We build low-voltage switchboards and add energy meters to boards already in service. We need a split-core current transformer that goes round an installed busbar and feeds a 5 A meter.

1. Ratio 400/5 A at 50 Hz, burden 1.5 VA, class 0.5 to IEC 61869-2. It must carry 120% of rated current continuously.
2. System voltage 0.66 kV. Bar to secondary must withstand 3 kV for one minute.
3. It must survive a fault of 8 kA for one second.
4. It fits bars of 80 x 10 mm, single or stacked, without undoing them: clear opening at least 80 x 50 mm.
5. Phases are 140 mm apart, with a transformer on each. Each must open with its neighbours in place. Limits: 165 mm along the bar's wide side, 130 mm across the phases, 60 mm along the bar's length.
6. Mass at most 1 kg, as it may hang on the bar.
7. It takes our stock M5 bar clamp screws with thin nuts to ISO 4035, each pressing up to 100 N. It also takes our two clip-in feet, 79 mm apart. Each foot needs a recess 16.5 mm wide and 3.5 mm deep across an outer edge, and a notch 1.8 x 3.6 mm, 0.8 mm deep, in both faces beside it, centred 6 mm in from that edge.
8. Fitters open and close it by hand, without tools, and cannot close it the wrong way round.
9. The terminals take a 4 mm2 conductor or a ring lug DIN 46234 4-2.5, and a screwdriver with a 6 mm shaft. With wires connected they are finger-safe (IP20). Their cover comes off without disconnecting the wires and takes a 1.2 mm seal wire.
10. Indoor use, -15 to 50 °C. Enclosure and terminal supports are flame class V-0.
11. 20,000 a year, at a works cost of no more than 12 euros each.

**Design reasoning**

**What class 0.5 asks of a cut core**

The bar is a single primary turn, so 400/5 A needs 80 secondary turns. The meter's 1.5 VA at 5 A is 0.06 ohm. Whatever magnetises the core is lost from the measurement. Class 0.5 allows a ratio error of 0.5% at rated current, which is 2 ampere-turns, and a phase error of 30 minutes, which is about 3.5.

I start with a core section of 12 x 18 mm, or 216 mm2, and 1.5 mm copper wire. The turns take about 6.2 m and the leads 0.4 m: 0.064 ohm cold and 0.075 warm. The core must then support 5 x (0.06 + 0.075) = 0.68 V, so the peak flux density is 0.68 / (4.44 x 50 x 80 x 216e-6) = 0.18 T. With 1.2 mm wire the winding would rise to 0.12 ohm and the flux by about a third, so the thicker copper buys accuracy.

At 0.18 T each 0.01 mm of air gap costs about 1 ampere-turn, and a core that opens has two gaps. If plastic faces met first and left 0.1 mm at each, that would cost 20 ampere-turns, or 5%. So steel must meet before plastic does.

The core is therefore one ring wound from 0.27 mm grain-oriented strip, bonded, cut once across both legs, then ground and lapped until neither gap is over 0.005 mm. Each pair is checked by its magnetising current. The two parts stay together as a pair. Nanocrystalline strip would magnetise more easily, but the 12 euro limit rules it out.

**Opening beside the next phase's transformer**

A hinged yoke leaves no loose pieces, so I look at it first. The yoke is 33 mm deep and the case 114 mm wide. Swung far enough to let a 50 mm stack of bars pass, it reaches about 89 mm from the phase's centre. The next transformer begins at 140 - 57 = 83 mm. A hinge also brings the pole faces together at an angle. I choose a yoke that pulls straight off.

The body carries two tongues that reach 24 mm into the yoke, with 1.5 mm lead-ins. A key 12 mm long on one of them fits only one side of the yoke, so a reversed yoke stops about 12 mm short. The pole faces stay in their lapped pairs.

The closing core floats in the yoke on two bowed stainless springs. It can move 1 mm forward, to two ledges that keep it in when the yoke is off, and 0.5 mm back. I estimate 15 N a spring. The 30 N together is about twenty times the closing core's own weight of 0.15 kg. Eight ribs in the body back the long core.

Two M5 thumb screws cross the yoke and the tongues and end in thumb nuts on the far face. They carry the springs in shear. If clamp screws on both faces of the yoke also push it off with 100 N each, a stud sees (200 + 30) / 2 = 115 N, or about 43 MPa in bending between the bosses, which is little for 5 mm steel. The eyes in the tongues are set back 0.15 mm, so play lets the yoke back only about 0.15 mm.

**Coils and insulation**

Eighty turns of 1.5 mm wire in one layer need 120 mm, and a leg beside the 82 mm window hasn't got it. Two layers on one leg would widen that side and leave the winding lopsided toward the neighbouring phase. I put 40 turns on each leg, in series, in a single layer 64.5 mm long.

The case is split at mid-thickness, so a seam runs round the window, facing the bar. The 2 mm wall insulates, but I don't want to rely on every millimetre of weld. A 0.25 mm polyester liner lies behind the seam, and leakage would have to run about 12 mm along it to reach a long edge. Each bobbin also runs on as a seamless sleeve to 0.6 mm short of the pole face, which covers the core where body and yoke part.

**Terminals whose cover leaves the wires alone**

The meter wires enter through two ports in the side face and do not pass through the cover. Each port is 8.4 x 5.6 mm, enough for the ring lug and too small for a finger. The conductor lies on a tinned brass plate with a tapped collar, under a bought M4 screw with captive washer and clamp. No plastic is in the clamped stack. The screwdriver reaches the screw through a hole that narrows to about 6.5 mm. The 7 mm head cannot pass it, so a loosened screw stays in. The snap-on cover closes both holes, and a tab on the terminal block comes up through it for the seal wire.

**Holding the bar**

Five lugs stand round the window on each face. One long side has two, 25 mm apart, and the other has one between them, so a thin bar is held at three points. The screw's axis is 4.8 mm above the face, so 100 N gives 480 N·mm at the lug's root. The 11 x 2.2 mm back wall alone would see 54 MPa, too near polycarbonate's yield. Side webs over the full 9.4 mm depth raise the section modulus to about 70 mm3, and the stress drops to 7 MPa.

**Making 20,000 a year**

That volume pays for moulds. The four shells are V-0 polycarbonate, pulled along the bar's direction, with 2 mm walls and 1° of draft. The lugs stay open along the pull. Each body mould needs two slides, for the cover bay and the wire port; the yoke moulds need none. Screws would let the shells be reopened, but nobody services the inside, so a stepped seam with a moulded ridge is welded ultrasonically.

Bobbins and terminal block are PBT-GF30 V-0, for stiffness in thin walls beside solder and copper. Springs and terminal plates come from progressive dies. The studs are cold headed and thread-rolled, with PA6-GF30 grips moulded on. The terminal screws and the brass inserts of the thumb nuts are bought.

Assembly runs from the inside out. Wind and tape the coils, slide them on the long core, stick in the liner and splice the two finishes. Fit plates and screws to the terminal block, solder the leads in a fixture, and check polarity and ratio. Close and weld the body. Lay closing core and springs in the far yoke shell, whose ledges hold them, and weld on the near one. Fit the yoke and thumb screws, test, then add cover and labels.

**Against the brief**

1. Ratio: met, 80 turns. Class 0.5: missed on paper at the worst play, and it is the main risk. Gaps of 0.01 mm would take 2 ampere-turns. The steel takes about 2.4 more if its relative permeability is 15,000 at this low flux. That sum would be over the 3.5 for phase error, so each gap is lapped down to 0.005 mm, for 2.4 + 1 = 3.4. Side play can put the pole faces 1 mm out of line one way and 1.3 mm the other, for 2.4 + 1.2 = 3.6, a miss. The core guides need less than their 0.4 mm of play a side, and samples must be measured in the worst position, also at 5% and 20% current, where permeability is lower. If they fail, the core needs more section, and 9 mm of depth is still free, but each millimetre adds 0.03 kg and the 1 kg limit leaves room for only about 3. At 120% the wire carries 3.4 A/mm2 and loses about 2.7 W, roughly 5 K over 0.05 m2 of case, plus the bar's own heat; to be tested.
2. 3 kV: to be tested.
3. Fault: 8 kA gives at most 100 A in the secondary, or 57 A/mm2, which heats the copper about 19 K in a second. Met for heat, as IEC 61869-2 accepts 180 A/mm2 in copper; the forces of the first peak are to be tested.
4. Opening: met, 82 x 52 mm at its narrowest.
5. Size: met, 147 x 114 x 51 mm over seal tab, knobs and lugs. The yoke pulls straight off, but drawing its screws goes past the 60 mm limit; the buyer must be asked whether there is room.
6. Mass: met, about 0.9 kg by estimate, of which 0.59 kg is core.
7. Clamp screws: the nuts fit, 8 x 2.7 mm in 8.2 x 2.9 mm, and the lugs have margin at 7 MPa; the case wall under them and creep are to be tested. Foot recesses (16.5 x 3.5 mm, 79 mm apart) and notches (1.8 x 3.6 x 0.8 mm, 6 mm in): met.
8. By hand, one way only: met.
9. Terminals: met for the ring lug and for a solid 4 mm2 conductor, which is 2.3 mm thick and has 2.4 mm beside the screw; a stranded one is to be tested. Screwdriver: met, 6 mm in a 6.5 mm hole. Cover and seal: met, with a 1.5 mm hole for the wire. IP20: met by size, though a thin wire can still enter a port.
10. V-0: specified for shells, cover, bobbins and terminal block, but the grades chosen must hold it at 0.9 mm, the thinnest walls; the PA6 grips outside the case have no V-0 rating and need such a grade, unless the buyer exempts them. Temperature: to be tested with item 1.
11. Cost: not costed; parts, lapping and assembly must be priced before release. Silicon steel, single-layer coils, welded shells and bought screws serve it; the fine lapping works against it.

I accept some trade-offs, but not fasteners that can drop across the bars and short them. Opening the yoke leaves two screws and two nuts loose in the fitter's hand, and the screws need some 40 mm of free space along the bar. Only thread friction keeps them set. Screws and nuts must therefore stay captive on the yoke when it opens, and need a lock that fingers can still undo, to be tested under vibration; both add cost and perhaps depth. Both needs are missed. To clear the tongues a stud must draw back 32 mm and still be held in a boss 6.8 mm deep, and a thinner shank, as captive screws usually have, would add play at the eyes. How to hold the stud, how to keep a nut on the far face while it turns, and what locks the thread have still to be worked out. The model that follows has neither remedy, and both hold up its release. The seal guards the terminals, not the yoke. The side play of cores and yoke together can put the pole faces 1 mm or more out of line, which stays open under item 1. The ports face the next phase, with 26 mm between cases for the wires. Nothing here shorts the secondary, so that must be done at the meter's test block before the meter comes out. Whether every meter has one must be asked; if not, the terminals need a shorting link.

design.py (build123d, millimetres) builds the pieces and their assembly, and ends with product, the parts list, where each made piece names the folder of its shop programs. Its other words: bodies: what moves as one, the first standing still; joins: how the copies of a body hold; joints: a tree, each at 0 in the pose drawn; after: joints that move first; holds_by: the pair that keeps a setting, or hand, or load; flexible: thin and springy; stops: copies that meet at the end of a range; followers: pushed along until they touch; springs: their two ends; order: each copy with the way it comes from, and how far; show: about six seconds of the product at work; stands: false if it is held, hung or bolted down; mounted: what a wall, door or bench holds; comes_out: pulls right out; along: threaded on before the wire is fixed; pushed: stays until it is moved on; in_place: wound, tied or threaded where it sits; limbs: a latch, tab or flap that bends as part of its piece; yearly: how many are made in a year; spec: the ratings, loads, sizes and flows of such a product; tools: tool points with their payload; harnesses: wires and cables with their ends, holds and runs, cut to length.

FILE: design.py
"""Split-core busbar current transformer, 400/5 A, 660 V, 1.5 VA.

The bar runs along x, the terminal face lies at y = 0 and the yoke comes off toward +y.
Shells, cores, liner and terminal block have their origin in the middle of the terminal face.
"""
from math import copysign, cos, radians, sin, tan

from build123d import *


# Case
LENGTH, HEIGHT, THICK, WALL = 145, 114, 32, 2
HALF, TOP, FLOOR = THICK / 2, HEIGHT / 2, THICK / 2 - WALL
WINDOW_L, WINDOW_H = 82, 52  # CT window for a bar 80 x 10
SPLIT, PLAY, FIT = 112, 0.2, 0.15
YOKE_Y, WINDOW_Y, BAR_Y = SPLIT + PLAY, SPLIT - WINDOW_L, SPLIT - WINDOW_L / 2
DRAFT, RIB_DRAFT, SHUT_DRAFT = 1, 0.6, 3
CORNER_R, EDGE_R, INSIDE_R = 1.4, 0.7, 0.5
LIP_W, LIP_H, LIP_PLAY = 0.9, 1, 0.1  # stepped ultrasonic seam
RIDGE_W, RIDGE_H, RIDGE_DRAFT, MELT = 0.6, 0.5, 29, 0.15  # energy director on the lip, and the film that it melts to
RIB, RIB_Z, RIB_TIP, RIB_LAP, PROP_L, PROP_PITCH = 1.2, 15, 6, 3, 5, 4.5
SEAT_Z, SEAT_TIP, LEDGE_T, LEDGE_TIP = (6, RIB_Z), 2.5, 1.4, -3
LUG_W, LUG_H, LUG_ROOT, LUG_TIP, LUG_WALL, LUG_BACK, LUG_SET, LUG_PITCH = 11, 9, 9.4, 7, 1.2, 2.2, 0.4, 25
LUG_NUT_W, LUG_NUT_T, LUG_SLOT, LUG_AXIS = 8.4, 3.1, 5.4, 4.8  # for a clamp screw M5 and its nut ISO 4035
FOOT_Z, FOOT_W, FOOT_DEEP = 39.5, 16.5, 3.5
NOTCH_Y, NOTCH_L, NOTCH_W, NOTCH_DEEP = 139, 1.8, 3.6, 0.8
PANEL_DEEP = 0.25  # sunk fields for the polarity marks
BODY_PANELS, YOKE_PANEL = [(10, 19.5, 0, 15), (15, 22.5, 47.5, 11)], (124, 133.5, 0, 13)  # from y, to y, z, width
RECESS_W, RECESS_H, RECESS_DEEP = 27, 40, 0.7

# Core: a wound ring, cut into a long and a short U
CORE_BUILD, CORE_W, CORE_R, STRIP = 12, 18, 5, 0.27
CORE_Y0, CUT_Y, CORE_Y1, LEG_Z = 15, 120.5, 138.5, 38.5
CORE_PLAY, FLOAT, OVERTRAVEL = 0.4, 1, 0.5
CORE_SIDE = CORE_W / 2 + CORE_PLAY

# Secondary: one layer on each leg. The bobbin runs on to the pole face as a seamless sleeve
TURNS, WIRE, AMPS, LEAD_R = 40, 1.5, 5, 1.2
COIL_Y, COIL_L, COIL_T, WRAP_T = 68, 64.5, 1.7, 0.3
TUBE_W, TUBE_H, TUBE_R, BORE_R, BORE_DRAFT = 21.6, 15.6, 1.5, 0.3, 0.5
FLANGE_W, FLANGE_H, FLANGE_T, LEAD_SLOT, LEAD_Z = 26.6, TUBE_H + 2 * (COIL_T + WRAP_T), 1.5, 3.6, 4.5
STOP_Y, SLEEVE_Y = SPLIT - WALL - 2 * PLAY - FLANGE_T, CUT_Y - 0.6
SLEEVE_TOP = LEG_Z + TUBE_H / 2 + 2 * PLAY

# Liner behind the window's seam: 13 from the bar to the winding and 19 to the core, even where the seam is not fused
LINER_T, LINER_R, LINER_W = 0.25, 0.5, FLANGE_W
LINER_Y0, LINER_Y1, LINER_Z = CORE_Y0 + CORE_BUILD, STOP_Y + FLANGE_T, LEG_Z - FLANGE_H / 2

# Bowed core springs; the crown is formed LEAF_FREE degrees further than it sits, for about 15 N each
LEAF_T, LEAF_W, LEAF_FOOT, LEAF_ANGLE, LEAF_FREE, HEEL_R, CROWN_R = 0.2, 17.5, 2.9, 25, 20, 2, 6
LEAF_H = LENGTH - WALL - CORE_Y1
LEAF_LEG = (LEAF_H - LEAF_T - (HEEL_R + CROWN_R + LEAF_T) * (1 - cos(radians(LEAF_ANGLE)))) / sin(radians(LEAF_ANGLE))

# Thumb screws and thumb nuts M5
SCREW_Y, SCREW_Z, SCREW_D, SCREW_PITCH, SCREW_HOLE = 130, 49.8, 5, 0.8, 5.5
KNOB_D, KNOB_H, NECK_D, NECK_H, FLUTES, FLUTE_R, DISH_DEEP = 11.2, 9.5, 7.6, 3.5, 30, 0.3, 0.5
NUT_NECK_H, INSERT_AF, INSERT_L = 1, 7, 5  # the thumb nuts stand on the far face; each is moulded round a brass hexagon
STUD_L = THICK + NUT_NECK_H + KNOB_H - NECK_H
STUD_THREAD, STUD_COLLAR_D, STUD_COLLAR_Z, STUD_COLLAR_H = 9, 7.5, 5, 2.5
TONGUE_W, TONGUE_X, LEAD_IN, EYE_D, EYE_SET, EYE_SINK, BOSS_D = 9.8, 9, 1.5, 5.35, 0.15, 0.7, 7.9
KEY_L, KEY_W, KEY_X, KEY_Z = 12, 2, 11.5, 51.5
BOSS_X = TONGUE_X + PLAY
MOUTH = (LEG_Z, TUBE_H + 2, TUBE_W / 2 + 3 * PLAY), (SCREW_Z, 2 * (TOP - WALL - SCREW_Z), BOSS_X)  # z, width, depth
KEYWAY = KEY_Z, KEY_W + 2.5, KEY_X + 3 * PLAY

# Terminal bay and cover
BAY_Z, BAY_H, BAY_DEEP = 38, 34, 4
COVER_W, COVER_L, COVER_H, COVER_WALL = 2 * (FLOOR - PLAY), BAY_H - 4 * PLAY, 4.5, 1.2
PANEL_W, PANEL_L, HEADROOM = 15.6, 18, 1.8  # the cover's middle, between its catches
RING_D, RING_H, WELL_D, WELL_FLOOR_D, GROOVE_W, GROOVE_L = 14.4, 0.6, 12.6, 11.2, 4.4, 17
DIMPLE_D, DIMPLE_PITCH = 2.6, (10, 14.6)
EAR_W, EAR_T, EAR_X = 8, 2, 16.7
ARM_T, BARB, BARB_H, BARB_W, SLIT, CATCH_TURN, GUARD_X = 1.8, 0.8, 1.2, 3.5, 1, 4.2, 10.7
BARB_POCKET = BAY_DEEP - BARB_H - 2 * FIT, BAY_DEEP, BAY_Z, PANEL_L - SLIT  # from y, to y, z, width
TAB_W, TAB_Y, TAB_R, SEAL_HOLE, SEAL_Y = 5, -2, 1.5, 1.5, 0

# Wire ports in the top face: they pass a conductor of 4 mm2 or a ring lug DIN 46234 4-2.5, and stop a finger (IP20)
POLE_X, PORT_Y, PORT_W, PORT_L = 9.6, 17.2, 8.4, 5.6

# Terminals M4, straight under the ports; the screwdriver reaches them through the bay's floor
POLE_Z, POLE_D, POLE_PITCH, POLE_L, POLE_LIFT, DRIVER_HOLE, CONDUCTOR = 48.6, 4, 0.7, 8, 8, 6.7, 2.3
HEAD_D, HEAD_H, HEAD_R, CROSS_L, CROSS_W, CROSS_DEEP = 7, 2.6, 1.2, 4.2, 1, 2  # pan head JIS B 1111 M4
WASHER_D, WASHER_T, SHANK_D = 6.8, 0.9, 3.3
CLAMP_W, CLAMP_L, CLAMP_T, CLAMP_HOLE, CLAMP_GROOVE, CLAMP_PLAY = 8.4, 7.4, 1, 3.6, 0.25, 0.1
PLATE_Y, PLATE_W, PLATE_T, PLATE_R, COLLAR_H = 19, 8.4, 1.5, 1.3, 1.5
TAIL_DROP, TAIL_L, TAIL_HOLE, SOLDER_AT = 7.3, 12.3, 1.8, 9
BLOCK_WALL, BLOCK_BACK, BLOCK_R, HEEL_Y, HEEL_BLEND, TAB_T, CRUSH_W, CRUSH = 1.2, 27, 1.5, 13.5, 4.2, 2, 0.6, 0.04
BLOCK_X, BLOCK_FRONT, BLOCK_TOP, POCKET_X = FLOOR - FIT, BAY_DEEP + WALL + 2 * FIT, TOP - WALL - 2 * PLAY, POLE_X - PLATE_W / 2 - PLAY
TIP_ROOM = POLE_D + PLATE_T + 3 * PLAY

# Blank labels: width, length
FILM, RATING_LABEL, NAMEPLATE, STICKER = 0.15, (15, 38), (18, 53), (10, 22)
NAMEPLATE_Y, STICKER_Y, GUM = 79, 38.5, 0.03

CUT, SIDES = Mode.SUBTRACT, (1, -1)
ON_BASE = (Align.CENTER, Align.CENTER, Align.MIN)


def drafted(plan, depth, angle=DRAFT, mode=Mode.ADD, blend=0):
    """Extrudes a sketch, its sides leaning in by the draft angle and the edges of its end blended."""
    for face in plan.faces():
        with BuildPart() as prism:
            extrude(face, depth)
            if angle:
                draft(prism.faces() - prism.faces().filter_by(Plane(face)), Plane(face), copysign(1, depth) * angle)
            if blend:
                fillet(prism.faces().sort_by(Axis(face.center(), face.normal_at()))[-1].edges(), blend)
        add(prism.part, mode=mode)


def pad(y0, y1, z, width, x0, x1, mode=Mode.ADD, angle=DRAFT, r=0):
    """A rectangle from y0 to y1 about height z, drawn from x0 to x1 and narrowing on the way."""
    with BuildSketch(Plane.YZ.offset(x0)) as plan:
        with Locations(((y0 + y1) / 2, z)):
            Rectangle(y1 - y0, width)
        if r:
            fillet(plan.vertices(), r)
    drafted(plan.sketch, x1 - x0, angle, mode)


def rib(y0, y1, z, width=RIB, tip=RIB_TIP):
    """A rib that stands on a shell's floor."""
    pad(y0, y1, z, width, FLOOR, tip, angle=RIB_DRAFT)


def clamp_lug():
    """Nut pocket between two slotted walls; it stands on z = 0, with the window toward -y."""
    with BuildPart() as lug:
        with BuildSketch():
            Rectangle(LUG_W, LUG_ROOT, align=(Align.CENTER, Align.MIN))
        extrude(amount=LUG_H, taper=RIB_DRAFT)
        with BuildSketch(Plane.YZ):
            Polygon((LUG_ROOT, 0), (LUG_ROOT, LUG_H), (LUG_TIP, LUG_H), align=None)
        extrude(amount=LUG_W, both=True, mode=CUT)
        with BuildSketch(Plane.XY.offset(LUG_H), mode=Mode.PRIVATE) as pockets:
            with Locations((0, LUG_WALL), (0, LUG_WALL + LUG_NUT_T + LUG_BACK)):
                Rectangle(LUG_NUT_W, LUG_NUT_T, align=(Align.CENTER, Align.MIN))
        drafted(pockets.sketch, -LUG_H, RIB_DRAFT, CUT)
        with BuildSketch(Plane.XZ):
            with Locations((0, LUG_AXIS)):
                Circle(LUG_SLOT / 2)
                Trapezoid(LUG_SLOT + 2 * LUG_H * tan(radians(DRAFT)), LUG_H, 90 + DRAFT, align=(Align.CENTER, Align.MIN))
        extrude(amount=-LUG_ROOT, mode=CUT)
    return Pos(0, LUG_SET) * lug.part


def body_inside(inset):
    """The U of the body at the seam, set in from its outline."""
    with BuildSketch(Plane.YZ) as plan:
        with Locations((SPLIT / 2, 0)):
            Rectangle(SPLIT - 2 * inset, HEIGHT - 2 * inset)
        with Locations((SPLIT, 0)):
            Rectangle(2 * (WINDOW_L + inset), WINDOW_H + 2 * inset, mode=CUT)
        with Locations((0, BAY_Z)):
            Rectangle(2 * (BAY_DEEP + inset), BAY_H + 2 * inset + PLAY * 2, mode=CUT)
        Rectangle(2 * (RECESS_DEEP + inset), RECESS_H + 2 * inset, mode=CUT)
    return plan.sketch


def yoke_inside(inset):
    """The yoke at the seam, set in from its outline."""
    with BuildSketch(Plane.YZ) as plan:
        with Locations(((YOKE_Y + LENGTH) / 2, 0)):
            Rectangle(LENGTH - YOKE_Y - 2 * inset, HEIGHT - 2 * inset)
        with Locations((LENGTH, FOOT_Z), (LENGTH, -FOOT_Z)):
            Rectangle(2 * (FOOT_DEEP + inset), FOOT_W + 2 * inset, mode=CUT)
    return plan.sketch


def hollow(inside, far):
    """Hollows a shell. The far one gets the seam's lip and energy director, the near one the rebate that this melts against."""
    # The director is drawn as moulded, 0.35 into the rebate's floor; its melt fills the gap over the lip
    if far:
        extrude(inside(WALL - LIP_W) - inside(WALL), LIP_H, dir=(-1, 0, 0))
        ridge = inside(WALL - (LIP_W + RIDGE_W) / 2) - inside(WALL - (LIP_W - RIDGE_W) / 2)
        drafted(Pos(X=-LIP_H) * ridge, -RIDGE_H, RIDGE_DRAFT)
    else:
        extrude(inside(WALL - LIP_W - LIP_PLAY), LIP_H + MELT, mode=CUT)
    drafted(inside(WALL), FLOOR, mode=CUT, blend=INSIDE_R)


def opening(y0, y1, z, width, x1, angle=DRAFT):
    """Cuts a shell from the seam up to x1, and the lip below."""
    pad(y0, y1, z, width, 0, x1, CUT, angle)
    pad(y0, y1, z, width, 0, -WALL, CUT, 0)


def terminal_ways(mode):
    """The wire port through the top wall, and the screwdriver's hole through the bay's floor."""
    with BuildSketch(Plane.XY.offset(BLOCK_TOP - INSIDE_R), mode=Mode.PRIVATE) as port:
        with Locations((POLE_X, PORT_Y)):
            RectangleRounded(PORT_W, PORT_L, INSIDE_R)
    drafted(port.sketch, 2 * WALL, -DRAFT, mode)
    with BuildSketch(Plane.XZ, mode=Mode.PRIVATE) as hole:
        with Locations((POLE_X, POLE_Z)):
            Circle(DRIVER_HOLE / 2)
    extrude(hole.sketch, -BLOCK_FRONT, taper=DRAFT, mode=mode)


def upper_tongue():
    """Its tip and its eye have lead-ins. The eye is set back by its play, so that the core springs lose no preload."""
    outer = SCREW_Z + TONGUE_W / 2
    with BuildPart() as tongue:
        with BuildSketch(Plane.YZ, mode=Mode.PRIVATE) as plan:
            with Locations((SCREW_Y + LEAD_IN / 2, SCREW_Z)):
                SlotCenterToCenter(LEAD_IN, TONGUE_W)
            with Locations((SCREW_Y, outer)):
                Rectangle(SCREW_Y - SPLIT + EDGE_R, outer - SLEEVE_TOP, align=Align.MAX)
        drafted(plan.sketch, TONGUE_X, SHUT_DRAFT)
        with BuildSketch():
            with Locations((TONGUE_X, SCREW_Y + TONGUE_W / 2 + LEAD_IN)):
                RegularPolygon(LEAD_IN + TONGUE_X * tan(radians(SHUT_DRAFT)), 4)
        extrude(amount=TOP, mode=CUT)
        with Locations(Plane.YZ), Locations((SCREW_Y - EYE_SET, SCREW_Z)):
            Cone(EYE_D / 2, SCREW_HOLE / 2, TONGUE_X, align=ON_BASE, mode=CUT)
        chamfer(tongue.faces().sort_by(Axis.X)[-1].inner_wires()[0].edges(), EYE_SINK)
        pad(SPLIT, SCREW_Y - TONGUE_W / 2, (outer + SLEEVE_TOP) / 2, outer - SLEEVE_TOP - 2 * WALL, 0, TONGUE_X - WALL, CUT, r=1)
    return tongue.part


def body_shell(far):
    lug, tongue = clamp_lug(), upper_tongue()
    with BuildPart() as shell:
        pad(0, SPLIT, 0, HEIGHT, 0, HALF, r=CORNER_R)
        fillet(shell.faces().sort_by(Axis.X)[-1].edges(), EDGE_R)
        pad(WINDOW_Y, LENGTH, 0, WINDOW_H, 0, HALF, CUT, -DRAFT, r=EDGE_R)
        hollow(body_inside, far)
        for side in SIDES:
            # Tongue with an eye for the thumb screw, and the passage for the bobbin's sleeve
            add(tongue if side > 0 else tongue.mirror(Plane.XY))
            opening(SPLIT - 2 * WALL, SPLIT + 1, side * LEG_Z, TUBE_H + 2 * PLAY, TUBE_W / 2 + PLAY, RIB_DRAFT)
            # Ribs take the core's thrust, centre it and stop the bobbin
            for z in SEAT_Z:
                rib(WALL, CORE_Y0, side * z, tip=SEAT_TIP)
            rib(WALL, CORE_Y0 + RIB_LAP, side * RIB_Z, tip=CORE_SIDE)
            rib(STOP_Y - PLAY - RIB, STOP_Y - PLAY, side * (TOP - WALL + SLEEVE_TOP) / 2, TOP - WALL - SLEEVE_TOP)
        if far:  # a key lets the yoke go on one way only, so that the pole faces stay paired
            pad(SPLIT - EDGE_R, SPLIT + KEY_L, KEY_Z, KEY_W, TONGUE_X, KEY_X, angle=SHUT_DRAFT, r=EDGE_R)
        # Label recess, terminal bay, and the notch for the cover's catch
        for deep, z, width, height in ((RECESS_DEEP, 0, RECESS_W, RECESS_H), (BAY_DEEP, BAY_Z, 2 * FLOOR, BAY_H)):
            with BuildSketch(Plane.XZ.offset(-deep), mode=Mode.PRIVATE) as floor:
                with Locations((0, z)):
                    Rectangle(width, height)
            drafted(floor.sketch, deep + 1, -DRAFT, CUT)
        pad(-1, BAY_DEEP - COVER_H + EAR_T + 2 * FIT, BAY_Z, EAR_W + 4 * PLAY, HALF, FLOOR, CUT)
        # Pocket for the barb and slot for the seal tab
        pad(*BARB_POCKET, FLOOR, FLOOR + BARB, CUT, 0)
        opening(BAY_DEEP - 1, BLOCK_FRONT, BAY_Z, TAB_W + 2 * PLAY, TAB_T / 2 + PLAY)
        terminal_ways(CUT)
        # Ribs carry the terminal block and take the screwdriver's push
        rib(BLOCK_BACK - PROP_L, BLOCK_BACK, POLE_Z - TIP_ROOM / 2 - BLOCK_WALL - RIB / 2, tip=CORE_SIDE)
        for side in SIDES:
            rib(BLOCK_BACK, BLOCK_BACK + PROP_L, POLE_Z + side * PROP_PITCH / 2)
        for panel in BODY_PANELS:
            pad(*panel, HALF, HALF - PANEL_DEEP, CUT, r=EDGE_R)
        with Locations(Plane.YZ.offset(HALF)):
            with Locations(Location((BAR_Y, WINDOW_H / 2), 0), Location((WINDOW_Y, 0), 90),
                           *[Location((BAR_Y + side * LUG_PITCH / 2, -WINDOW_H / 2), 180) for side in SIDES]):
                add(lug)
    return shell.part


def yoke_shell(far):
    lug = clamp_lug()
    screws = (SCREW_Y, SCREW_Z), (SCREW_Y, -SCREW_Z)
    with BuildPart() as shell:
        pad(YOKE_Y, LENGTH, 0, HEIGHT, 0, HALF, r=CORNER_R)
        fillet(shell.faces().sort_by(Axis.X)[-1].edges(), EDGE_R)
        hollow(yoke_inside, far)
        for side in SIDES:
            # Recess and detent notch for a mounting foot
            pad(LENGTH - FOOT_DEEP, LENGTH + 1, side * FOOT_Z, FOOT_W, 0, HALF, CUT, -DRAFT)
            pad(NOTCH_Y - NOTCH_L / 2, NOTCH_Y + NOTCH_L / 2, side * FOOT_Z, NOTCH_W, HALF, HALF - NOTCH_DEEP, CUT)
            # Mouth for sleeve and tongue, and a runner for the closing core
            for z, width, x1 in MOUTH:
                opening(SPLIT - 1, CUT_Y, side * z, width, x1, SHUT_DRAFT)
            rib(YOKE_Y + WALL, LENGTH - WALL, side * RIB_Z, LEDGE_T, CORE_SIDE)
            if far:  # the ledge reaches past the middle, so that core and springs stay in the open shell
                rib(YOKE_Y + 2 * WALL, CORE_Y1 - CORE_BUILD - FLOAT, side * RIB_Z, LEDGE_T, LEDGE_TIP)
        if far:
            pad(SPLIT - 1, CUT_Y, *KEYWAY[:2], 0, KEYWAY[2], CUT, SHUT_DRAFT)
        # A cross rib guides the core's short legs; a middle rib parts the springs and backs the core
        rib(CUT_Y, CUT_Y + RIB, 0, 2 * (LEG_Z - CORE_PLAY) - CORE_BUILD)
        rib(CORE_Y1 + OVERTRAVEL, LENGTH - WALL, 0)
        with BuildSketch(Plane.YZ.offset(FLOOR)):
            with Locations(*screws):
                Circle(BOSS_D / 2)
        extrude(amount=BOSS_X - FLOOR, taper=DRAFT)
        with BuildSketch(Plane.YZ.offset(HALF)):
            with Locations(*screws):
                Circle(SCREW_D / 2 + PLAY)
        extrude(amount=BOSS_X - HALF, taper=RIB_DRAFT, mode=CUT)
        pad(*YOKE_PANEL, HALF, HALF - PANEL_DEEP, CUT, r=EDGE_R)
        with Locations(Plane.YZ.offset(HALF).location * Location((YOKE_Y + EDGE_R, 0), -90)):
            add(lug)
    return shell.part


def make_far_body_shell():
    return body_shell(far=True)  # its outside mirrors the near shell's


def make_near_body_shell():
    return mirror(body_shell(far=False), Plane.YZ)


def make_far_yoke_shell():
    return yoke_shell(far=True)


def make_near_yoke_shell():
    return mirror(yoke_shell(far=False), Plane.YZ)


def cut_core(keep, at=CUT_Y):
    with BuildPart() as core:
        with BuildSketch(Plane.YZ):
            with Locations(((CORE_Y0 + CORE_Y1) / 2, 0)):
                RectangleRounded(CORE_Y1 - CORE_Y0, 2 * LEG_Z + CORE_BUILD, CORE_R + CORE_BUILD)
                RectangleRounded(CORE_Y1 - CORE_Y0 - 2 * CORE_BUILD, 2 * LEG_Z - CORE_BUILD, CORE_R, mode=CUT)
        extrude(amount=CORE_W / 2, both=True)
        split(bisect_by=Plane.ZX.offset(at), keep=keep)
    return core.part


def make_u_core():
    return cut_core(Keep.BOTTOM)


def make_closing_core():
    return cut_core(Keep.TOP)


def make_bobbin():
    """Two flanges bound the coil, a third stops on the case's end wall, and the tube runs on into the yoke."""
    front, end = -COIL_L / 2 - FLANGE_T, SLEEVE_Y - COIL_Y
    with BuildPart() as bobbin:
        pad(front + FLANGE_T / 2, end, 0, TUBE_H, 0, TUBE_W / 2, angle=RIB_DRAFT)
        fillet(bobbin.edges().filter_by(Axis.Y).group_by(Axis.X)[-1], TUBE_R)
        for y in (front, COIL_L / 2, STOP_Y - COIL_Y):
            pad(y, y + FLANGE_T, 0, FLANGE_H, 0, FLANGE_W / 2, angle=RIB_DRAFT)
        pad(front - 1, -COIL_L / 2 + 1, -LEAD_Z, LEAD_SLOT, FLANGE_W / 2, TUBE_W / 2, CUT)  # slot for the coil's start
        mirror(about=Plane.YZ)
        for side in SIDES:  # the bore widens toward both ends
            with BuildSketch(Plane.ZX.offset((front + end) / 2), mode=Mode.PRIVATE) as bore:
                RectangleRounded(CORE_BUILD + 2 * CORE_PLAY, 2 * CORE_SIDE, BORE_R)
            drafted(bore.sketch, side * (end - front) / 2, -BORE_DRAFT, CUT)
    return bobbin.part


def layer(under, thickness):
    """A layer round the bobbin's tube, over what is wound there already."""
    with BuildPart() as wound:
        with BuildSketch(Plane.XZ):
            for build, mode in ((under + thickness, Mode.ADD), (under, CUT)):
                RectangleRounded(TUBE_W + 2 * build, TUBE_H + 2 * build, TUBE_R + build, mode=mode)
        extrude(amount=COIL_L / 2, both=True)
    return wound.part


def make_coil():
    return layer(0, COIL_T)


def make_coil_wrap():
    return layer(COIL_T, WRAP_T)


def make_window_liner():
    """Self-adhesive strip, folded into the U of the wound core."""
    with BuildPart() as liner:
        with BuildSketch(Plane.YZ):
            with Locations((LINER_Y1, 0)):
                for inset, mode in ((0, Mode.ADD), (LINER_T, CUT)):
                    RectangleRounded(2 * (LINER_Y1 - LINER_Y0 - inset), 2 * (LINER_Z - inset), LINER_R + LINER_T - inset, mode=mode)
        extrude(amount=LINER_W / 2, both=True)
        split(bisect_by=Plane.ZX.offset(LINER_Y1), keep=Keep.BOTTOM)
    return liner.part


def make_core_spring():
    """Bowed strip as fitted: feet on z = 0, crown at LEAF_H."""
    with BuildPart() as leaf:
        with BuildLine() as path:
            crown = JernArc((0, LEAF_H - LEAF_T / 2), (1, 0), CROWN_R + LEAF_T / 2, -LEAF_ANGLE)
            leg = PolarLine(crown @ 1, LEAF_LEG, -LEAF_ANGLE)
            heel = JernArc(leg @ 1, leg % 1, HEEL_R + LEAF_T / 2, LEAF_ANGLE)
            PolarLine(heel @ 1, LEAF_FOOT, 0)
        with BuildSketch(Plane.XZ):
            with Locations((0, LEAF_H - LEAF_T / 2)):
                Rectangle(LEAF_W, LEAF_T)
        sweep(path=Plane.YZ * path.wire())
        mirror(about=Plane.XZ)
    return leaf.part


def plate_section(play=0):
    """The L of a terminal plate: the conductor lies on z = 0, and the tail rises beside it."""
    with BuildSketch(Plane.YZ, mode=Mode.PRIVATE) as section:
        for inset, mode in ((-play, Mode.ADD), (PLATE_T + play, CUT)):
            with Locations((inset - TAIL_DROP, inset - PLATE_T)):
                RectangleRounded(2 * TAIL_L, 2 * TAIL_L, PLATE_R + PLATE_T - inset, align=Align.MIN, mode=mode)
        with Locations((PLATE_W / 2, TAIL_L + 2 * play)):
            Rectangle(2 * TAIL_L, 2 * TAIL_L, align=Align.MAX, mode=Mode.INTERSECT)
    return section.sketch


def link_channel(mode):
    """It parts the block's two pockets, and is open downward for the link between the coils."""
    with BuildSketch(Plane.XZ.offset(-BLOCK_BACK), mode=Mode.PRIVATE) as channel:
        with Locations((0, BLOCK_TOP - RIB)):
            Rectangle(2 * (POCKET_X - RIB), BLOCK_TOP - BAY_Z + TAB_W, align=(Align.CENTER, Align.MAX))
    drafted(channel.sketch, BLOCK_BACK - BLOCK_FRONT - BLOCK_WALL, RIB_DRAFT, mode)


def make_terminal_block():
    """A plate with its screw slides into each end, and the shells shut it in."""
    slot = Location((BLOCK_X, PLATE_Y, POLE_Z), (90, 0, 0)) * plate_section(FIT)
    tail, back = POLE_Z - TAIL_DROP, PLATE_Y + PLATE_T + FIT + BLOCK_WALL
    with BuildPart() as block:
        # The heel parts the plates from the core, and leaves the ends of their tails free for the solder
        heel = tail - FIT - BLOCK_WALL
        pad(BLOCK_FRONT, back, (heel + POLE_Z) / 2, POLE_Z - heel, 0, BLOCK_X, angle=RIB_DRAFT, r=HEEL_BLEND)
        split(bisect_by=Plane.ZX.offset(HEEL_Y))
        # Pockets, the stem of the seal tab, and caps over the screws' tips
        for y1, z0, z1, x1 in ((back, tail + PLATE_T + FIT, BLOCK_TOP, BLOCK_X), (BLOCK_FRONT + BLOCK_WALL, BAY_Z - TAB_W / 2, POLE_Z, POCKET_X)):
            pad(BLOCK_FRONT, y1, (z0 + z1) / 2, z1 - z0, 0, x1, angle=RIB_DRAFT)
        pad(PLATE_Y, BLOCK_BACK, POLE_Z, TIP_ROOM + 2 * BLOCK_WALL, 0, BLOCK_X, angle=RIB_DRAFT, r=BLOCK_R)
        # Rooms for the clamp, the conductor's way in, and the screw's tip: from y, to y, z, width
        for room in ((0, PLATE_Y + PLATE_T + FIT, POLE_Z, PLATE_W + 3 * FIT), (PORT_Y - PORT_L / 2, PLATE_Y + PLAY, BLOCK_TOP, PORT_L),
                     (PLATE_Y, BLOCK_BACK - BLOCK_WALL, POLE_Z, TIP_ROOM)):
            pad(*room, BLOCK_X, POCKET_X, CUT, RIB_DRAFT)
        drafted(slot, POCKET_X - BLOCK_X, RIB_DRAFT, CUT)
        with Locations((POCKET_X, PORT_Y, tail + CRUSH)):  # a crush rib keeps the plate in until the shells are on
            Box(POLE_X - POCKET_X, CRUSH_W, CRUSH_W, align=(Align.MIN, Align.CENTER, Align.MAX))
        link_channel(CUT)
        with BuildSketch(Plane.YZ) as tab:
            with Locations((TAB_Y, BAY_Z)):
                Rectangle(BLOCK_FRONT + PLAY - TAB_Y, TAB_W, align=(Align.MIN, Align.CENTER))
            fillet(tab.vertices().group_by(Axis.X)[0], TAB_R)
            with Locations((SEAL_Y, BAY_Z)):  # for the seal wire
                Circle(SEAL_HOLE / 2, mode=CUT)
        extrude(amount=TAB_T / 2)
        mirror(about=Plane.YZ)
    return block.part


def make_terminal_plate():
    """Bent strip with a drawn and tapped collar for the screw, and a solder hole in its tail."""
    section = plate_section()
    with BuildPart() as plate:
        extrude(section, PLATE_W / 2, both=True)
        with Locations((0, 0, -PLATE_T - COLLAR_H)):
            Cylinder((POLE_D + PLATE_T) / 2, COLLAR_H, align=ON_BASE)
        Hole(POLE_D / 2)
        with Locations(Location((0, 0, SOLDER_AT), (90, 0, 0))):
            Hole(TAIL_HOLE / 2)
    return plate.part


def cover_catch():
    """Finger ear on the cover's +x wall, and a barb beyond it, where the wall moves furthest."""
    edge = COVER_W / 2
    with BuildPart() as catch:
        with Locations((edge - BARB, 0, COVER_H + RING_H)):
            Box(EAR_X - edge + BARB, EAR_W, EAR_T + RING_H, align=(Align.MIN, Align.CENTER, Align.MAX))
        fillet(catch.edges().filter_by(Axis.Y).group_by(Axis.X)[-1].sort_by(Axis.Z)[-1], EDGE_R)
        with BuildSketch(Plane.XZ.offset(-EAR_W / 2)):
            Polygon((edge - BARB, 0), (edge, 0), (edge + BARB, BARB_H - PLAY), (edge + BARB, BARB_H), (edge - BARB, BARB_H), align=None)
        extrude(amount=-BARB_W)
    return catch.part


def make_terminal_cover():
    """Clear tray, rim on z = 0. Two slots free its side walls as spring arms."""
    # Each arm is slit free at one end only
    catch, inside, floor = cover_catch(), COVER_W - 2 * ARM_T, HEADROOM + COVER_WALL
    band = (COVER_L - PANEL_L) / 2 - 2 * COVER_WALL
    with BuildPart() as cover:
        with BuildSketch():
            RectangleRounded(COVER_W, COVER_L, EDGE_R)
        extrude(amount=COVER_H, taper=DRAFT)
        with BuildSketch(mode=Mode.PRIVATE) as ends:
            with GridLocations(0, COVER_L - 2 * COVER_WALL - band, 1, 2):
                Rectangle(inside, band)
        drafted(ends.sketch, COVER_H - COVER_WALL, mode=CUT, blend=INSIDE_R)
        Box(inside, PANEL_L, HEADROOM, align=ON_BASE, mode=CUT)
        with BuildSketch(Plane.XY.offset(HEADROOM), mode=Mode.PRIVATE) as slots:
            with GridLocations((inside + PANEL_W) / 2, 0, 2, 1):
                Rectangle((inside - PANEL_W) / 2, PANEL_L)
            with PolarLocations(0, 2), Locations((inside / 2, PANEL_L / 2)):
                Rectangle(2 * COVER_WALL, SLIT, align=(Align.MIN, Align.MAX))
        drafted(slots.sketch, COVER_H, -DRAFT, CUT)
        with PolarLocations(0, 2):
            add(catch)
            with Locations((inside / 2, PANEL_L / 2)):
                Box(2 * COVER_WALL, SLIT, HEADROOM, align=(Align.MIN, Align.MAX, Align.MIN), mode=CUT)
        with Locations((0, 0, HEADROOM)):  # guards close the slots and stop the pinched arms
            Box(2 * GUARD_X, PANEL_L + COVER_WALL, COVER_WALL, align=ON_BASE)
        with Locations((0, 0, COVER_H)):
            Cylinder(RING_D / 2, RING_H, align=ON_BASE)
        with Locations((0, 0, floor)):
            Cone(WELL_FLOOR_D / 2, WELL_D / 2, COVER_H + RING_H - floor, align=ON_BASE, mode=CUT)
            Box(GROOVE_W, GROOVE_L, COVER_H, align=ON_BASE, mode=CUT)
            with GridLocations(*DIMPLE_PITCH, 2, 2):
                Cylinder(DIMPLE_D / 2, COVER_H, align=ON_BASE, mode=CUT)
        Box(TAB_T + 1, TAB_W + 1, COVER_H, align=ON_BASE, mode=CUT)
    return cover.part


def make_stud():
    """Thumb screw's steel part; the knob bears on z = 0."""
    with BuildPart() as stud:
        with Locations((0, 0, -STUD_L)):
            Cylinder(SCREW_D / 2, STUD_L + KNOB_H, align=ON_BASE)
        chamfer(stud.edges().filter_by(GeomType.CIRCLE), DISH_DEEP)
        with Locations((0, 0, STUD_COLLAR_Z)):  # knurled to key the knob, drawn smooth
            Cylinder(STUD_COLLAR_D / 2, STUD_COLLAR_H, align=ON_BASE)
        fillet(stud.edges(Select.LAST).filter_by(GeomType.CIRCLE), 0.3)
    return stud.part


def fluted_grip(neck):
    grip = KNOB_H - NECK_H
    lean = grip * tan(radians(DRAFT))
    with BuildPart() as knob:
        Cone(NECK_D / 2 - lean, NECK_D / 2, neck, align=ON_BASE)
        with Locations((0, 0, neck)):
            Cone(KNOB_D / 2, KNOB_D / 2 - lean, grip, align=ON_BASE)
        chamfer(knob.edges().sort_by(Axis.Z)[-1], DISH_DEEP)
        with Locations((0, 0, neck)), PolarLocations(KNOB_D / 2, FLUTES):
            Cone(FLUTE_R, FLUTE_R + lean, grip, align=ON_BASE, mode=CUT)
        with Locations((0, 0, neck + grip - DISH_DEEP)):
            Cone(SCREW_D / 2, SCREW_D / 2 + DISH_DEEP, DISH_DEEP, align=ON_BASE, mode=CUT)
    return knob.part


def make_knob():
    return fluted_grip(NECK_H) - make_stud()


def make_thumb_nut():
    grip, insert = fluted_grip(NUT_NECK_H), make_nut_insert()
    with BuildPart() as nut:
        add(grip)
        Hole(SCREW_HOLE / 2)
        add(insert, mode=CUT)
    return nut.part


def make_nut_insert():
    with BuildPart() as insert:
        with BuildSketch(Plane.XY.offset(NUT_NECK_H)):
            RegularPolygon(INSERT_AF / 2, 6, major_radius=False)
            Circle(SCREW_D / 2, mode=CUT)
        extrude(amount=INSERT_L)
    return insert.part


def make_terminal_screw():
    """Its spring washer, drawn pressed flat, bears on z = 0. The thread is rolled last and keeps washer and clamp on the shank."""
    with BuildPart() as screw:
        with Locations((0, 0, WASHER_T)):
            Cylinder(HEAD_D / 2, HEAD_H, align=ON_BASE)
        fillet(screw.edges().sort_by(Axis.Z)[-1], HEAD_R)
        with BuildSketch(Plane.XY.offset(WASHER_T + HEAD_H)):
            Rectangle(CROSS_L, CROSS_W)
            Rectangle(CROSS_W, CROSS_L)
        extrude(amount=-CROSS_DEEP, mode=CUT)
        Cylinder(WASHER_D / 2, WASHER_T, align=ON_BASE)
        with Locations((0, 0, WASHER_T - POLE_L)):
            Cylinder(SHANK_D / 2, POLE_L, align=ON_BASE)
            Cylinder(POLE_D / 2, POLE_L - WASHER_T - CLAMP_T - 2 * CLAMP_PLAY, align=ON_BASE)
    return screw.part


def make_wire_clamp():
    """Plate with a groove for a conductor on each side of the screw; its pocket keeps it from turning."""
    with BuildPart() as clamp:
        with BuildSketch():
            RectangleRounded(CLAMP_W, CLAMP_L, INSIDE_R)
            Circle(CLAMP_HOLE / 2, mode=CUT)
        extrude(amount=CLAMP_T)
        with BuildSketch(Plane.XZ):
            with Locations((0, CLAMP_GROOVE - CONDUCTOR / 2)), GridLocations(POLE_D + CONDUCTOR, 0, 2, 1):
                Circle(CONDUCTOR / 2)
        extrude(amount=CLAMP_W, both=True, mode=CUT)
    return clamp.part


def label(size):
    with BuildPart() as film:
        with BuildSketch():
            RectangleRounded(*size, CORNER_R)
        extrude(amount=FILM)
    return film.part


def make_rating_label():
    return label(RATING_LABEL)


def make_nameplate():
    return label(NAMEPLATE)


def make_sticker():
    return label(STICKER)

if __name__ == "__main__":
    middle = Location((0, 0, TOP))
    legs = [Location((0, COIL_Y, TOP + side * LEG_Z), (0, turn, 0)) for side, turn in zip(SIDES, (0, 180))]
    corners = [Location((-HALF, SCREW_Y, TOP + side * SCREW_Z), (0, -90, 90)) for side in SIDES]
    nuts = [corner * Location((0, 0, -THICK), (180, 0, 0)) for corner in corners]
    poles = [Location((side * POLE_X, PLATE_Y, TOP + POLE_Z), (90, 0, 0)) for side in SIDES]
    bobbin, coil, wrap, leaf, stud, knob = make_bobbin(), make_coil(), make_coil_wrap(), make_core_spring(), make_stud(), make_knob()
    assembly = Compound(children=[
        middle * make_far_body_shell(),  # Far body shell-1
        middle * make_near_body_shell(),  # Near body shell-1
        middle * make_far_yoke_shell(),  # Far yoke shell-1
        middle * make_near_yoke_shell(),  # Near yoke shell-1
        middle * make_u_core(),  # U core-1
        middle * make_closing_core(),  # Closing core-1
        *[leg * bobbin for leg in legs],  # Bobbin
        *[leg * coil for leg in legs],  # Coil
        *[leg * wrap for leg in legs],  # Coil wrap
        middle * make_window_liner(),  # Window liner-1
        *[Location((0, CORE_Y1 + LEAF_H, TOP + side * RIB_Z), (90, 0, 0)) * leaf for side in SIDES],  # Core spring
        *[corner * stud for corner in corners],  # Stud
        *[corner * knob for corner in corners],  # Knob
        *[nut * make_thumb_nut() for nut in nuts],  # Thumb nut
        *[nut * make_nut_insert() for nut in nuts],  # Nut insert
        middle * make_terminal_block(),  # Terminal block-1
        *[pole * make_terminal_plate() for pole in poles],  # Terminal plate
        *[pole * make_wire_clamp() for pole in poles],  # Wire clamp
        *[pole * Pos(0, 0, CLAMP_T + CLAMP_PLAY) * make_terminal_screw() for pole in poles],  # Terminal screw
        Location((0, BAY_DEEP, TOP + BAY_Z), (90, 0, 0)) * make_terminal_cover(),  # Terminal cover-1
        Location((0, RECESS_DEEP, TOP), (90, 0, 0)) * make_rating_label(),  # Rating label-1
        Location((0, NAMEPLATE_Y, HEIGHT - GUM)) * make_nameplate(),  # Nameplate-1
        Location((0, STICKER_Y, HEIGHT - GUM)) * make_sticker(),  # Sticker-1
    ])

GREY = "#55554f plastic"
SEMS = "terminal screw M4x8 with captive spring washer and wire clamp"
YOKE_OFF, COVER_OFF, NUT_OFF, SCREW_OFF = 40, 15, 8, STUD_L + 1
UNSCREWED = 360 * (NUT_OFF + SCREW_OFF) / SCREW_PITCH  # the thread lets go after 7.5 turns and the rest is a straight pull
LOOSENED = 360 * CONDUCTOR / POLE_PITCH
NUTS_OFF = {"unscrew 1": 360 * NUT_OFF / SCREW_PITCH, "unscrew 2": 360 * NUT_OFF / SCREW_PITCH, "draw 1": 0, "draw 2": 0}
UNLOCKED = {"unscrew 1": UNSCREWED, "unscrew 2": UNSCREWED, "draw 1": SCREW_OFF, "draw 2": SCREW_OFF}
PINCHED = {"far catch": CATCH_TURN, "near catch": CATCH_TURN}
BAY, RETURN_Z = TOP + BAY_Z, LEG_Z + FLANGE_H / 2 + LEAD_R


def coil_start(n, side):
    """It leaves through a slot of the front flange."""
    at = [-side * (TUBE_W + COIL_T) / 2, COIL_Y - COIL_L / 2, TOP + side * (LEG_Z - LEAD_Z)]
    return {"on": f"Coil-{n}", "by": "lead", "at": at, "out": FRONT}


def coil_finish(n, side):
    """It leaves the last turn, at the back flange, and returns along the coil's outer side."""
    return {"on": f"Coil-{n}", "by": "lead", "at": [0, COIL_Y + COIL_L / 2 - LEAD_R, TOP + side * RETURN_Z], "out": FRONT}


def tape(on, x, y, z, along):
    return {"by": "tape", "on": on, "at": [x, y, TOP + z], "along": along}


def catch(name, side):
    """A side wall of the cover, which bends inward when its ear is pinched."""
    xs = sorted([side * (COVER_W / 2 - ARM_T - PLAY), side * (EAR_X + 1)])
    ys = sorted([-side * PANEL_L / 2, side * (PANEL_L - SLIT) / 2])
    return {"name": name, "of": "Terminal cover-1", "box": list(zip(xs, ys, (-1, COVER_H + 1))), "axis": FRONT, "range": [0, CATCH_TURN],
            "at": [side * (COVER_W - ARM_T) / 2, BAY_DEEP - COVER_H / 2, BAY - side * PANEL_L / 2]}


def put(*copies, way, travel=30):
    return {"put": copies, "from": way, "travel": travel}


NEAR, FAR, FRONT, BACK, ABOVE = [-1, 0, 0], [1, 0, 0], [0, -1, 0], [0, 1, 0], [0, 0, 1]
product = {
    "name": "Split-core busbar current transformer 400/5 A",
    "yearly": 20000,
    "pieces": {
        "Far body shell": {"folder": "far_body_shell", "material": "PC V0", "finish": GREY},
        "Near body shell": {"folder": "near_body_shell", "material": "PC V0", "finish": GREY},
        "Far yoke shell": {"folder": "far_yoke_shell", "material": "PC V0", "finish": GREY},
        "Near yoke shell": {"folder": "near_yoke_shell", "material": "PC V0", "finish": GREY},
        "U core": {"folder": "u_core", "material": "grain-oriented electrical steel", "finish": "steel"},
        "Closing core": {"folder": "closing_core", "material": "grain-oriented electrical steel", "finish": "steel"},
        "Bobbin": {"folder": "bobbin", "material": "PBT-GF30 V0", "finish": "black plastic"},
        "Coil": {"folder": "coil", "material": "copper winding", "finish": "copper"},
        "Coil wrap": {"folder": "coil_wrap", "material": "insulation winding", "finish": "yellow plastic"},
        "Window liner": {"folder": "window_liner", "material": "polyester film", "finish": "white plastic"},
        "Core spring": {"folder": "core_spring", "material": "stainless spring steel 301", "finish": "stainless steel", "flexible": True},
        "Stud": {"folder": "stud", "material": "cold-heading steel C10C", "finish": "zinc steel"},
        "Knob": {"folder": "knob", "material": "PA6-GF30", "finish": "#45423a plastic"},
        "Thumb nut": {"folder": "thumb_nut", "material": "PA6-GF30", "finish": "#45423a plastic"},
        "Nut insert": {"bought": "hexagon mould-in insert M5 x 5, 7 across flats", "material": "brass C360", "finish": "brass", "grams": 1,
                       "threads": [{"male": False, "d": SCREW_D, "pitch": SCREW_PITCH, "from": [0, 0, NUT_NECK_H], "to": [0, 0, NUT_NECK_H + INSERT_L]}]},
        "Terminal block": {"folder": "terminal_block", "material": "PBT-GF30 V0", "finish": "#3a3a3a plastic"},
        "Terminal plate": {"folder": "terminal_plate", "material": "brass C260", "finish": "tin"},
        "Terminal screw": {"bought": SEMS, "material": "steel", "finish": "zinc steel", "grams": 1.8,
                           "threads": [{"male": True, "d": POLE_D, "pitch": POLE_PITCH, "from": [0, 0, -CLAMP_T - 2 * CLAMP_PLAY],
                                        "to": [0, 0, WASHER_T - POLE_L]}]},
        "Wire clamp": {"bought": SEMS, "material": "steel", "finish": "zinc steel", "grams": 0.5},
        "Terminal cover": {"folder": "terminal_cover", "material": "PC V0", "finish": "clear"},
        "Rating label": {"folder": "rating_label", "material": "polyester film", "finish": "#7b7b78 plastic"},
        "Nameplate": {"folder": "nameplate", "material": "polyester film", "finish": "#c4c4ce plastic"},
        "Sticker": {"folder": "sticker", "material": "polyester film", "finish": "white plastic"},
    },
    "bodies": {
        "body": ["Far body shell-1", "Near body shell-1"],
        "yoke": ["Far yoke shell-1", "Near yoke shell-1", "Core spring-1", "Core spring-2"],
        "closing core": ["Closing core-1"],
        "cover": ["Terminal cover-1"],
        **{f"thumb screw {n}": [f"Stud-{n}", f"Knob-{n}"] for n in (1, 2)},
        **{f"thumb nut {n}": [f"Nut insert-{n}", f"Thumb nut-{n}"] for n in (1, 2)},
        **{f"wire clamp {n}": [f"Wire clamp-{n}"] for n in (1, 2)},
        **{f"terminal screw {n}": [f"Terminal screw-{n}"] for n in (1, 2)},
    },
    "joins": [
        # Ultrasonic welds
        ["Near body shell-1", "Far body shell-1", "weld"], ["Near yoke shell-1", "Far yoke shell-1", "weld"],
        *[join for n in (1, 2) for join in (
            [f"Coil-{n}", f"Bobbin-{n}", "glue"],
            [f"Coil wrap-{n}", f"Coil-{n}", "glue"],  # self-adhesive tape
            [f"Knob-{n}", f"Stud-{n}", "overmould"],
            [f"Thumb nut-{n}", f"Nut insert-{n}", "overmould"])],
        *[["Window liner-1", under, "glue"] for under in ("U core-1", "Coil wrap-1", "Coil wrap-2")],
        *[[film, f"{half} body shell-1", "glue"] for film in ("Rating label-1", "Nameplate-1", "Sticker-1") for half in ("Far", "Near")],
    ],
    "joints": [
        {"name": "open", "type": "slide", "on": "body", "moves": "yoke", "at": [0, SPLIT, TOP], "axis": BACK, "range": [-PLAY, YOKE_OFF],
         "comes_out": True, "after": UNLOCKED, "holds_by": ["Stud-1", "Far body shell-1"]},
        {"name": "float", "type": "slide", "on": "yoke", "moves": "closing core", "at": [0, CORE_Y1, TOP], "axis": FRONT,
         "range": [-OVERTRAVEL, FLOAT], "after": {**UNLOCKED, "open": YOKE_OFF}},
        *[{"name": f"draw {n}", "type": "slide", "on": "yoke", "moves": f"thumb screw {n}", "at": [-HALF, SCREW_Y, TOP + side * SCREW_Z],
           "axis": NEAR, "range": [0, SCREW_OFF], "comes_out": True, "after": {f"unscrew {n}": UNSCREWED}} for n, side in enumerate(SIDES, 1)],
        *[{"name": f"unscrew {n}", "type": "screw", "on": f"thumb screw {n}", "moves": f"thumb nut {n}", "at": [HALF, SCREW_Y, TOP + side * SCREW_Z],
           "axis": FAR, "pitch": SCREW_PITCH, "range": [0, UNSCREWED], "comes_out": True} for n, side in enumerate(SIDES, 1)],
        {"name": "uncover", "type": "slide", "on": "body", "moves": "cover", "at": [0, 0, BAY], "axis": FRONT, "range": [0, COVER_OFF],
         "comes_out": True, "after": PINCHED, "holds_by": ["Terminal cover-1", "Far body shell-1"]},
        # A terminal screw leaves its thread after 9 turns and lifts straight on, captive, for a ring lug
        *[{"name": f"loosen {n}", "type": "screw", "on": "body", "moves": f"terminal screw {n}", "at": [side * POLE_X, PLATE_Y, TOP + POLE_Z],
           "axis": FRONT, "pitch": POLE_PITCH, "range": [0, 360 * POLE_LIFT / POLE_PITCH], "comes_out": True,
           "after": {**PINCHED, "uncover": COVER_OFF}} for n, side in enumerate(SIDES, 1)],
        *[{"name": f"lift {n}", "type": "slide", "on": "body", "moves": f"wire clamp {n}", "at": [side * POLE_X, PLATE_Y, TOP + POLE_Z],
           "axis": FRONT, "range": [0, POLE_LIFT]} for n, side in enumerate(SIDES, 1)],
    ],
    "limbs": [catch("far catch", 1), catch("near catch", -1)],
    "stops": [
        {"joint": "open", "at": -PLAY, "between": ["Far yoke shell-1", "Far body shell-1"]},
        {"joint": "float", "at": FLOAT, "between": ["Closing core-1", "Far yoke shell-1"]},
        {"joint": "float", "at": -OVERTRAVEL, "between": ["Closing core-1", "Far yoke shell-1"]},
        {"joint": "uncover", "at": 0, "between": ["Terminal cover-1", "Far body shell-1"]},
        *[{"joint": f"lift {n}", "at": 0, "between": [f"Wire clamp-{n}", f"Terminal plate-{n}"]} for n in (1, 2)],
        *[{"joint": f"draw {n}", "at": 0, "between": [f"Knob-{n}", "Near yoke shell-1"]} for n in (1, 2)],
        *[{"joint": f"unscrew {n}", "at": 0, "between": [f"Thumb nut-{n}", "Far yoke shell-1"]} for n in (1, 2)],
    ],
    "followers": [{"joint": "float", "between": ["Closing core-1", "U core-1"], "toward": 1},
                  *[{"joint": f"lift {n}", "between": [f"Wire clamp-{n}", f"Terminal screw-{n}"], "pushed": True} for n in (1, 2)]],
    "springs": [{"copy": f"Core spring-{n}", "from": ["yoke", [0, CORE_Y1 + LEAF_H, TOP + side * RIB_Z]],
                 "to": ["closing core", [0, CORE_Y1, TOP + side * RIB_Z]]} for n, side in enumerate(SIDES, 1)],
    "harnesses": [{
        # The flux runs opposite ways in the two legs, so like coils add when their finishes are soldered together and sleeved
        "name": "Link", "after": "@wound core",
        "ends": {"finish 1": coil_finish(1, 1), "finish 2": coil_finish(2, -1),
                 "joint": {"by": "splice", "at": [0, CORE_Y0 - 2 * LEAD_R, TOP], "along": ABOVE}},
        "holds": {f"{name} tape {n}": hold for n, side in enumerate(SIDES, 1) for name, hold in (
            ("coil", tape(f"Coil wrap-{n}", 0, COIL_Y - 20, side * RETURN_Z, FRONT)),
            ("core", tape("U core-1", 0, CORE_Y0 - LEAD_R, side * 22, ABOVE)))},
        "runs": [[f"finish {n}", 51.5, f"coil tape {n}", 53, [0, 24, TOP + side * 46], [0, 15, TOP + side * 36], f"core tape {n}", 22.5, "joint"]
                 for n, side in enumerate(SIDES, 1)],
        "wires": [["link", f"finish {n}.1", "joint.1", "AWG15 PTFE white", AMPS] for n in (1, 2)],
    }, {
        "name": "Leads", "after": "@terminals",
        "ends": {"start 1": coil_start(1, 1), "start 2": coil_start(2, -1),
                 **{name: {"on": plate, "by": "solder", "at": [side * POLE_X, PLATE_Y - SOLDER_AT, TOP + POLE_Z - TAIL_DROP], "out": [0, 0, -1]}
                    for name, plate, side in (("S1", "Terminal plate-2", -1), ("S2", "Terminal plate-1", 1))}},
        "holds": {"side tape": tape("U core-1", CORE_W / 2 + LEAD_R, CORE_Y0 + CORE_BUILD / 2, 0, ABOVE)},
        "runs": [["start 1", 32, [-11, 17, 89], "S1"], ["start 2", 46, [11, 23, 28], "side tape", 46, [11, 21, 76], [10, 11, 90], "S2"]],
        "wires": [["S1", "start 1.1", "S1.1", "AWG15 PTFE red", AMPS], ["S2", "start 2.1", "S2.1", "AWG15 PTFE black", AMPS]],
    }],
    "order": [
        *[{"group": f"coil {n}", "steps": [{"put": [f"Bobbin-{n}"]}, {"put": [f"Coil-{n}"], "in_place": "wound"},
                                           {"put": [f"Coil wrap-{n}"], "in_place": "wound"}]} for n in (1, 2)],
        {"group": "wound core", "steps": [{"put": ["U core-1"]}, put("@coil 1", way=BACK, travel=95), put("@coil 2", way=BACK, travel=95),
                                          put("Window liner-1", way=NEAR)]},
        *[{"group": f"pole {n}", "steps": [{"put": [f"Terminal plate-{n}"]}, put(f"Terminal screw-{n}", f"Wire clamp-{n}", way=FRONT)]} for n in (1, 2)],
        {"group": "terminals", "steps": [{"put": ["Terminal block-1"]}, put("@pole 1", way=FAR), put("@pole 2", way=NEAR)]},
        # A fixture holds core and terminals while the leads are soldered
        {"put": ["@wound core"]}, put("@terminals", way=ABOVE), put("Far body shell-1", way=FAR), put("Near body shell-1", way=NEAR),
        {"group": "yoke", "steps": [
            {"put": ["Far yoke shell-1"]}, put("Closing core-1", way=NEAR),
            put("Core spring-1", "Core spring-2", way=NEAR), put("Near yoke shell-1", way=NEAR)]},
        put("@yoke", way=BACK),
        *[{"group": f"thumb screw {n}", "steps": [{"put": [f"Stud-{n}"]}, put(f"Knob-{n}", way=NEAR)]} for n in (1, 2)],
        *[{"group": f"thumb nut {n}", "steps": [{"put": [f"Nut insert-{n}"]}, put(f"Thumb nut-{n}", way=FAR)]} for n in (1, 2)],
        *[step for n in (1, 2) for step in (put(f"@thumb screw {n}", way=NEAR, travel=45), put(f"@thumb nut {n}", way=FAR))],
        put("Terminal cover-1", way=FRONT), put("Rating label-1", way=FRONT), put("Nameplate-1", "Sticker-1", way=ABOVE),
    ],
    "show": [
        {"move": NUTS_OFF, "seconds": 0.6}, {"move": UNLOCKED, "seconds": 0.5},
        {"move": {"open": YOKE_OFF}, "seconds": 1}, {"move": {"open": 0}, "seconds": 1},
        {"move": NUTS_OFF, "seconds": 0.5}, {"move": {"unscrew 1": 0, "unscrew 2": 0}, "seconds": 0.6},
        {"move": PINCHED, "seconds": 0.2}, {"move": {"uncover": COVER_OFF}, "seconds": 0.5},
        {"move": {"loosen 1": LOOSENED, "loosen 2": LOOSENED}, "seconds": 0.4}, {"move": {"loosen 1": 0, "loosen 2": 0}, "seconds": 0.4},
        {"move": {"uncover": 0}, "seconds": 0.5}, {"move": {"far catch": 0, "near catch": 0}, "seconds": 0.2},
    ],
    "stands": False, "mounted": ["Far body shell-1", "Near body shell-1"],
    "spec": {
        "size": [THICK + LUG_H + KNOB_H, LENGTH - TAB_Y, HEIGHT], "grams": 850,
        "volts": 660, "amps": 2 * TURNS * AMPS, "hz": 50, "ka": 8, "watts_lost": 1.9, "cooling": "AN", "ip": 20, "celsius": [-15, 50],
        "loads": [{"on": "Near body shell-1", "newtons": 100, "way": ABOVE,  # a bar clamp screw, finger tight
                   "at": [-HALF - LUG_AXIS, BAR_Y, TOP + WINDOW_H / 2 + LUG_SET + LUG_WALL + LUG_NUT_T]}],
        "mates": [["Far body shell-1", "CT window 80", [0, BAR_Y, TOP], FAR]],
        "swap": {"pull": BACK, "grip": "Near yoke shell-1", "release": "unscrew 1", "live": False, "tools": False},
    },
}
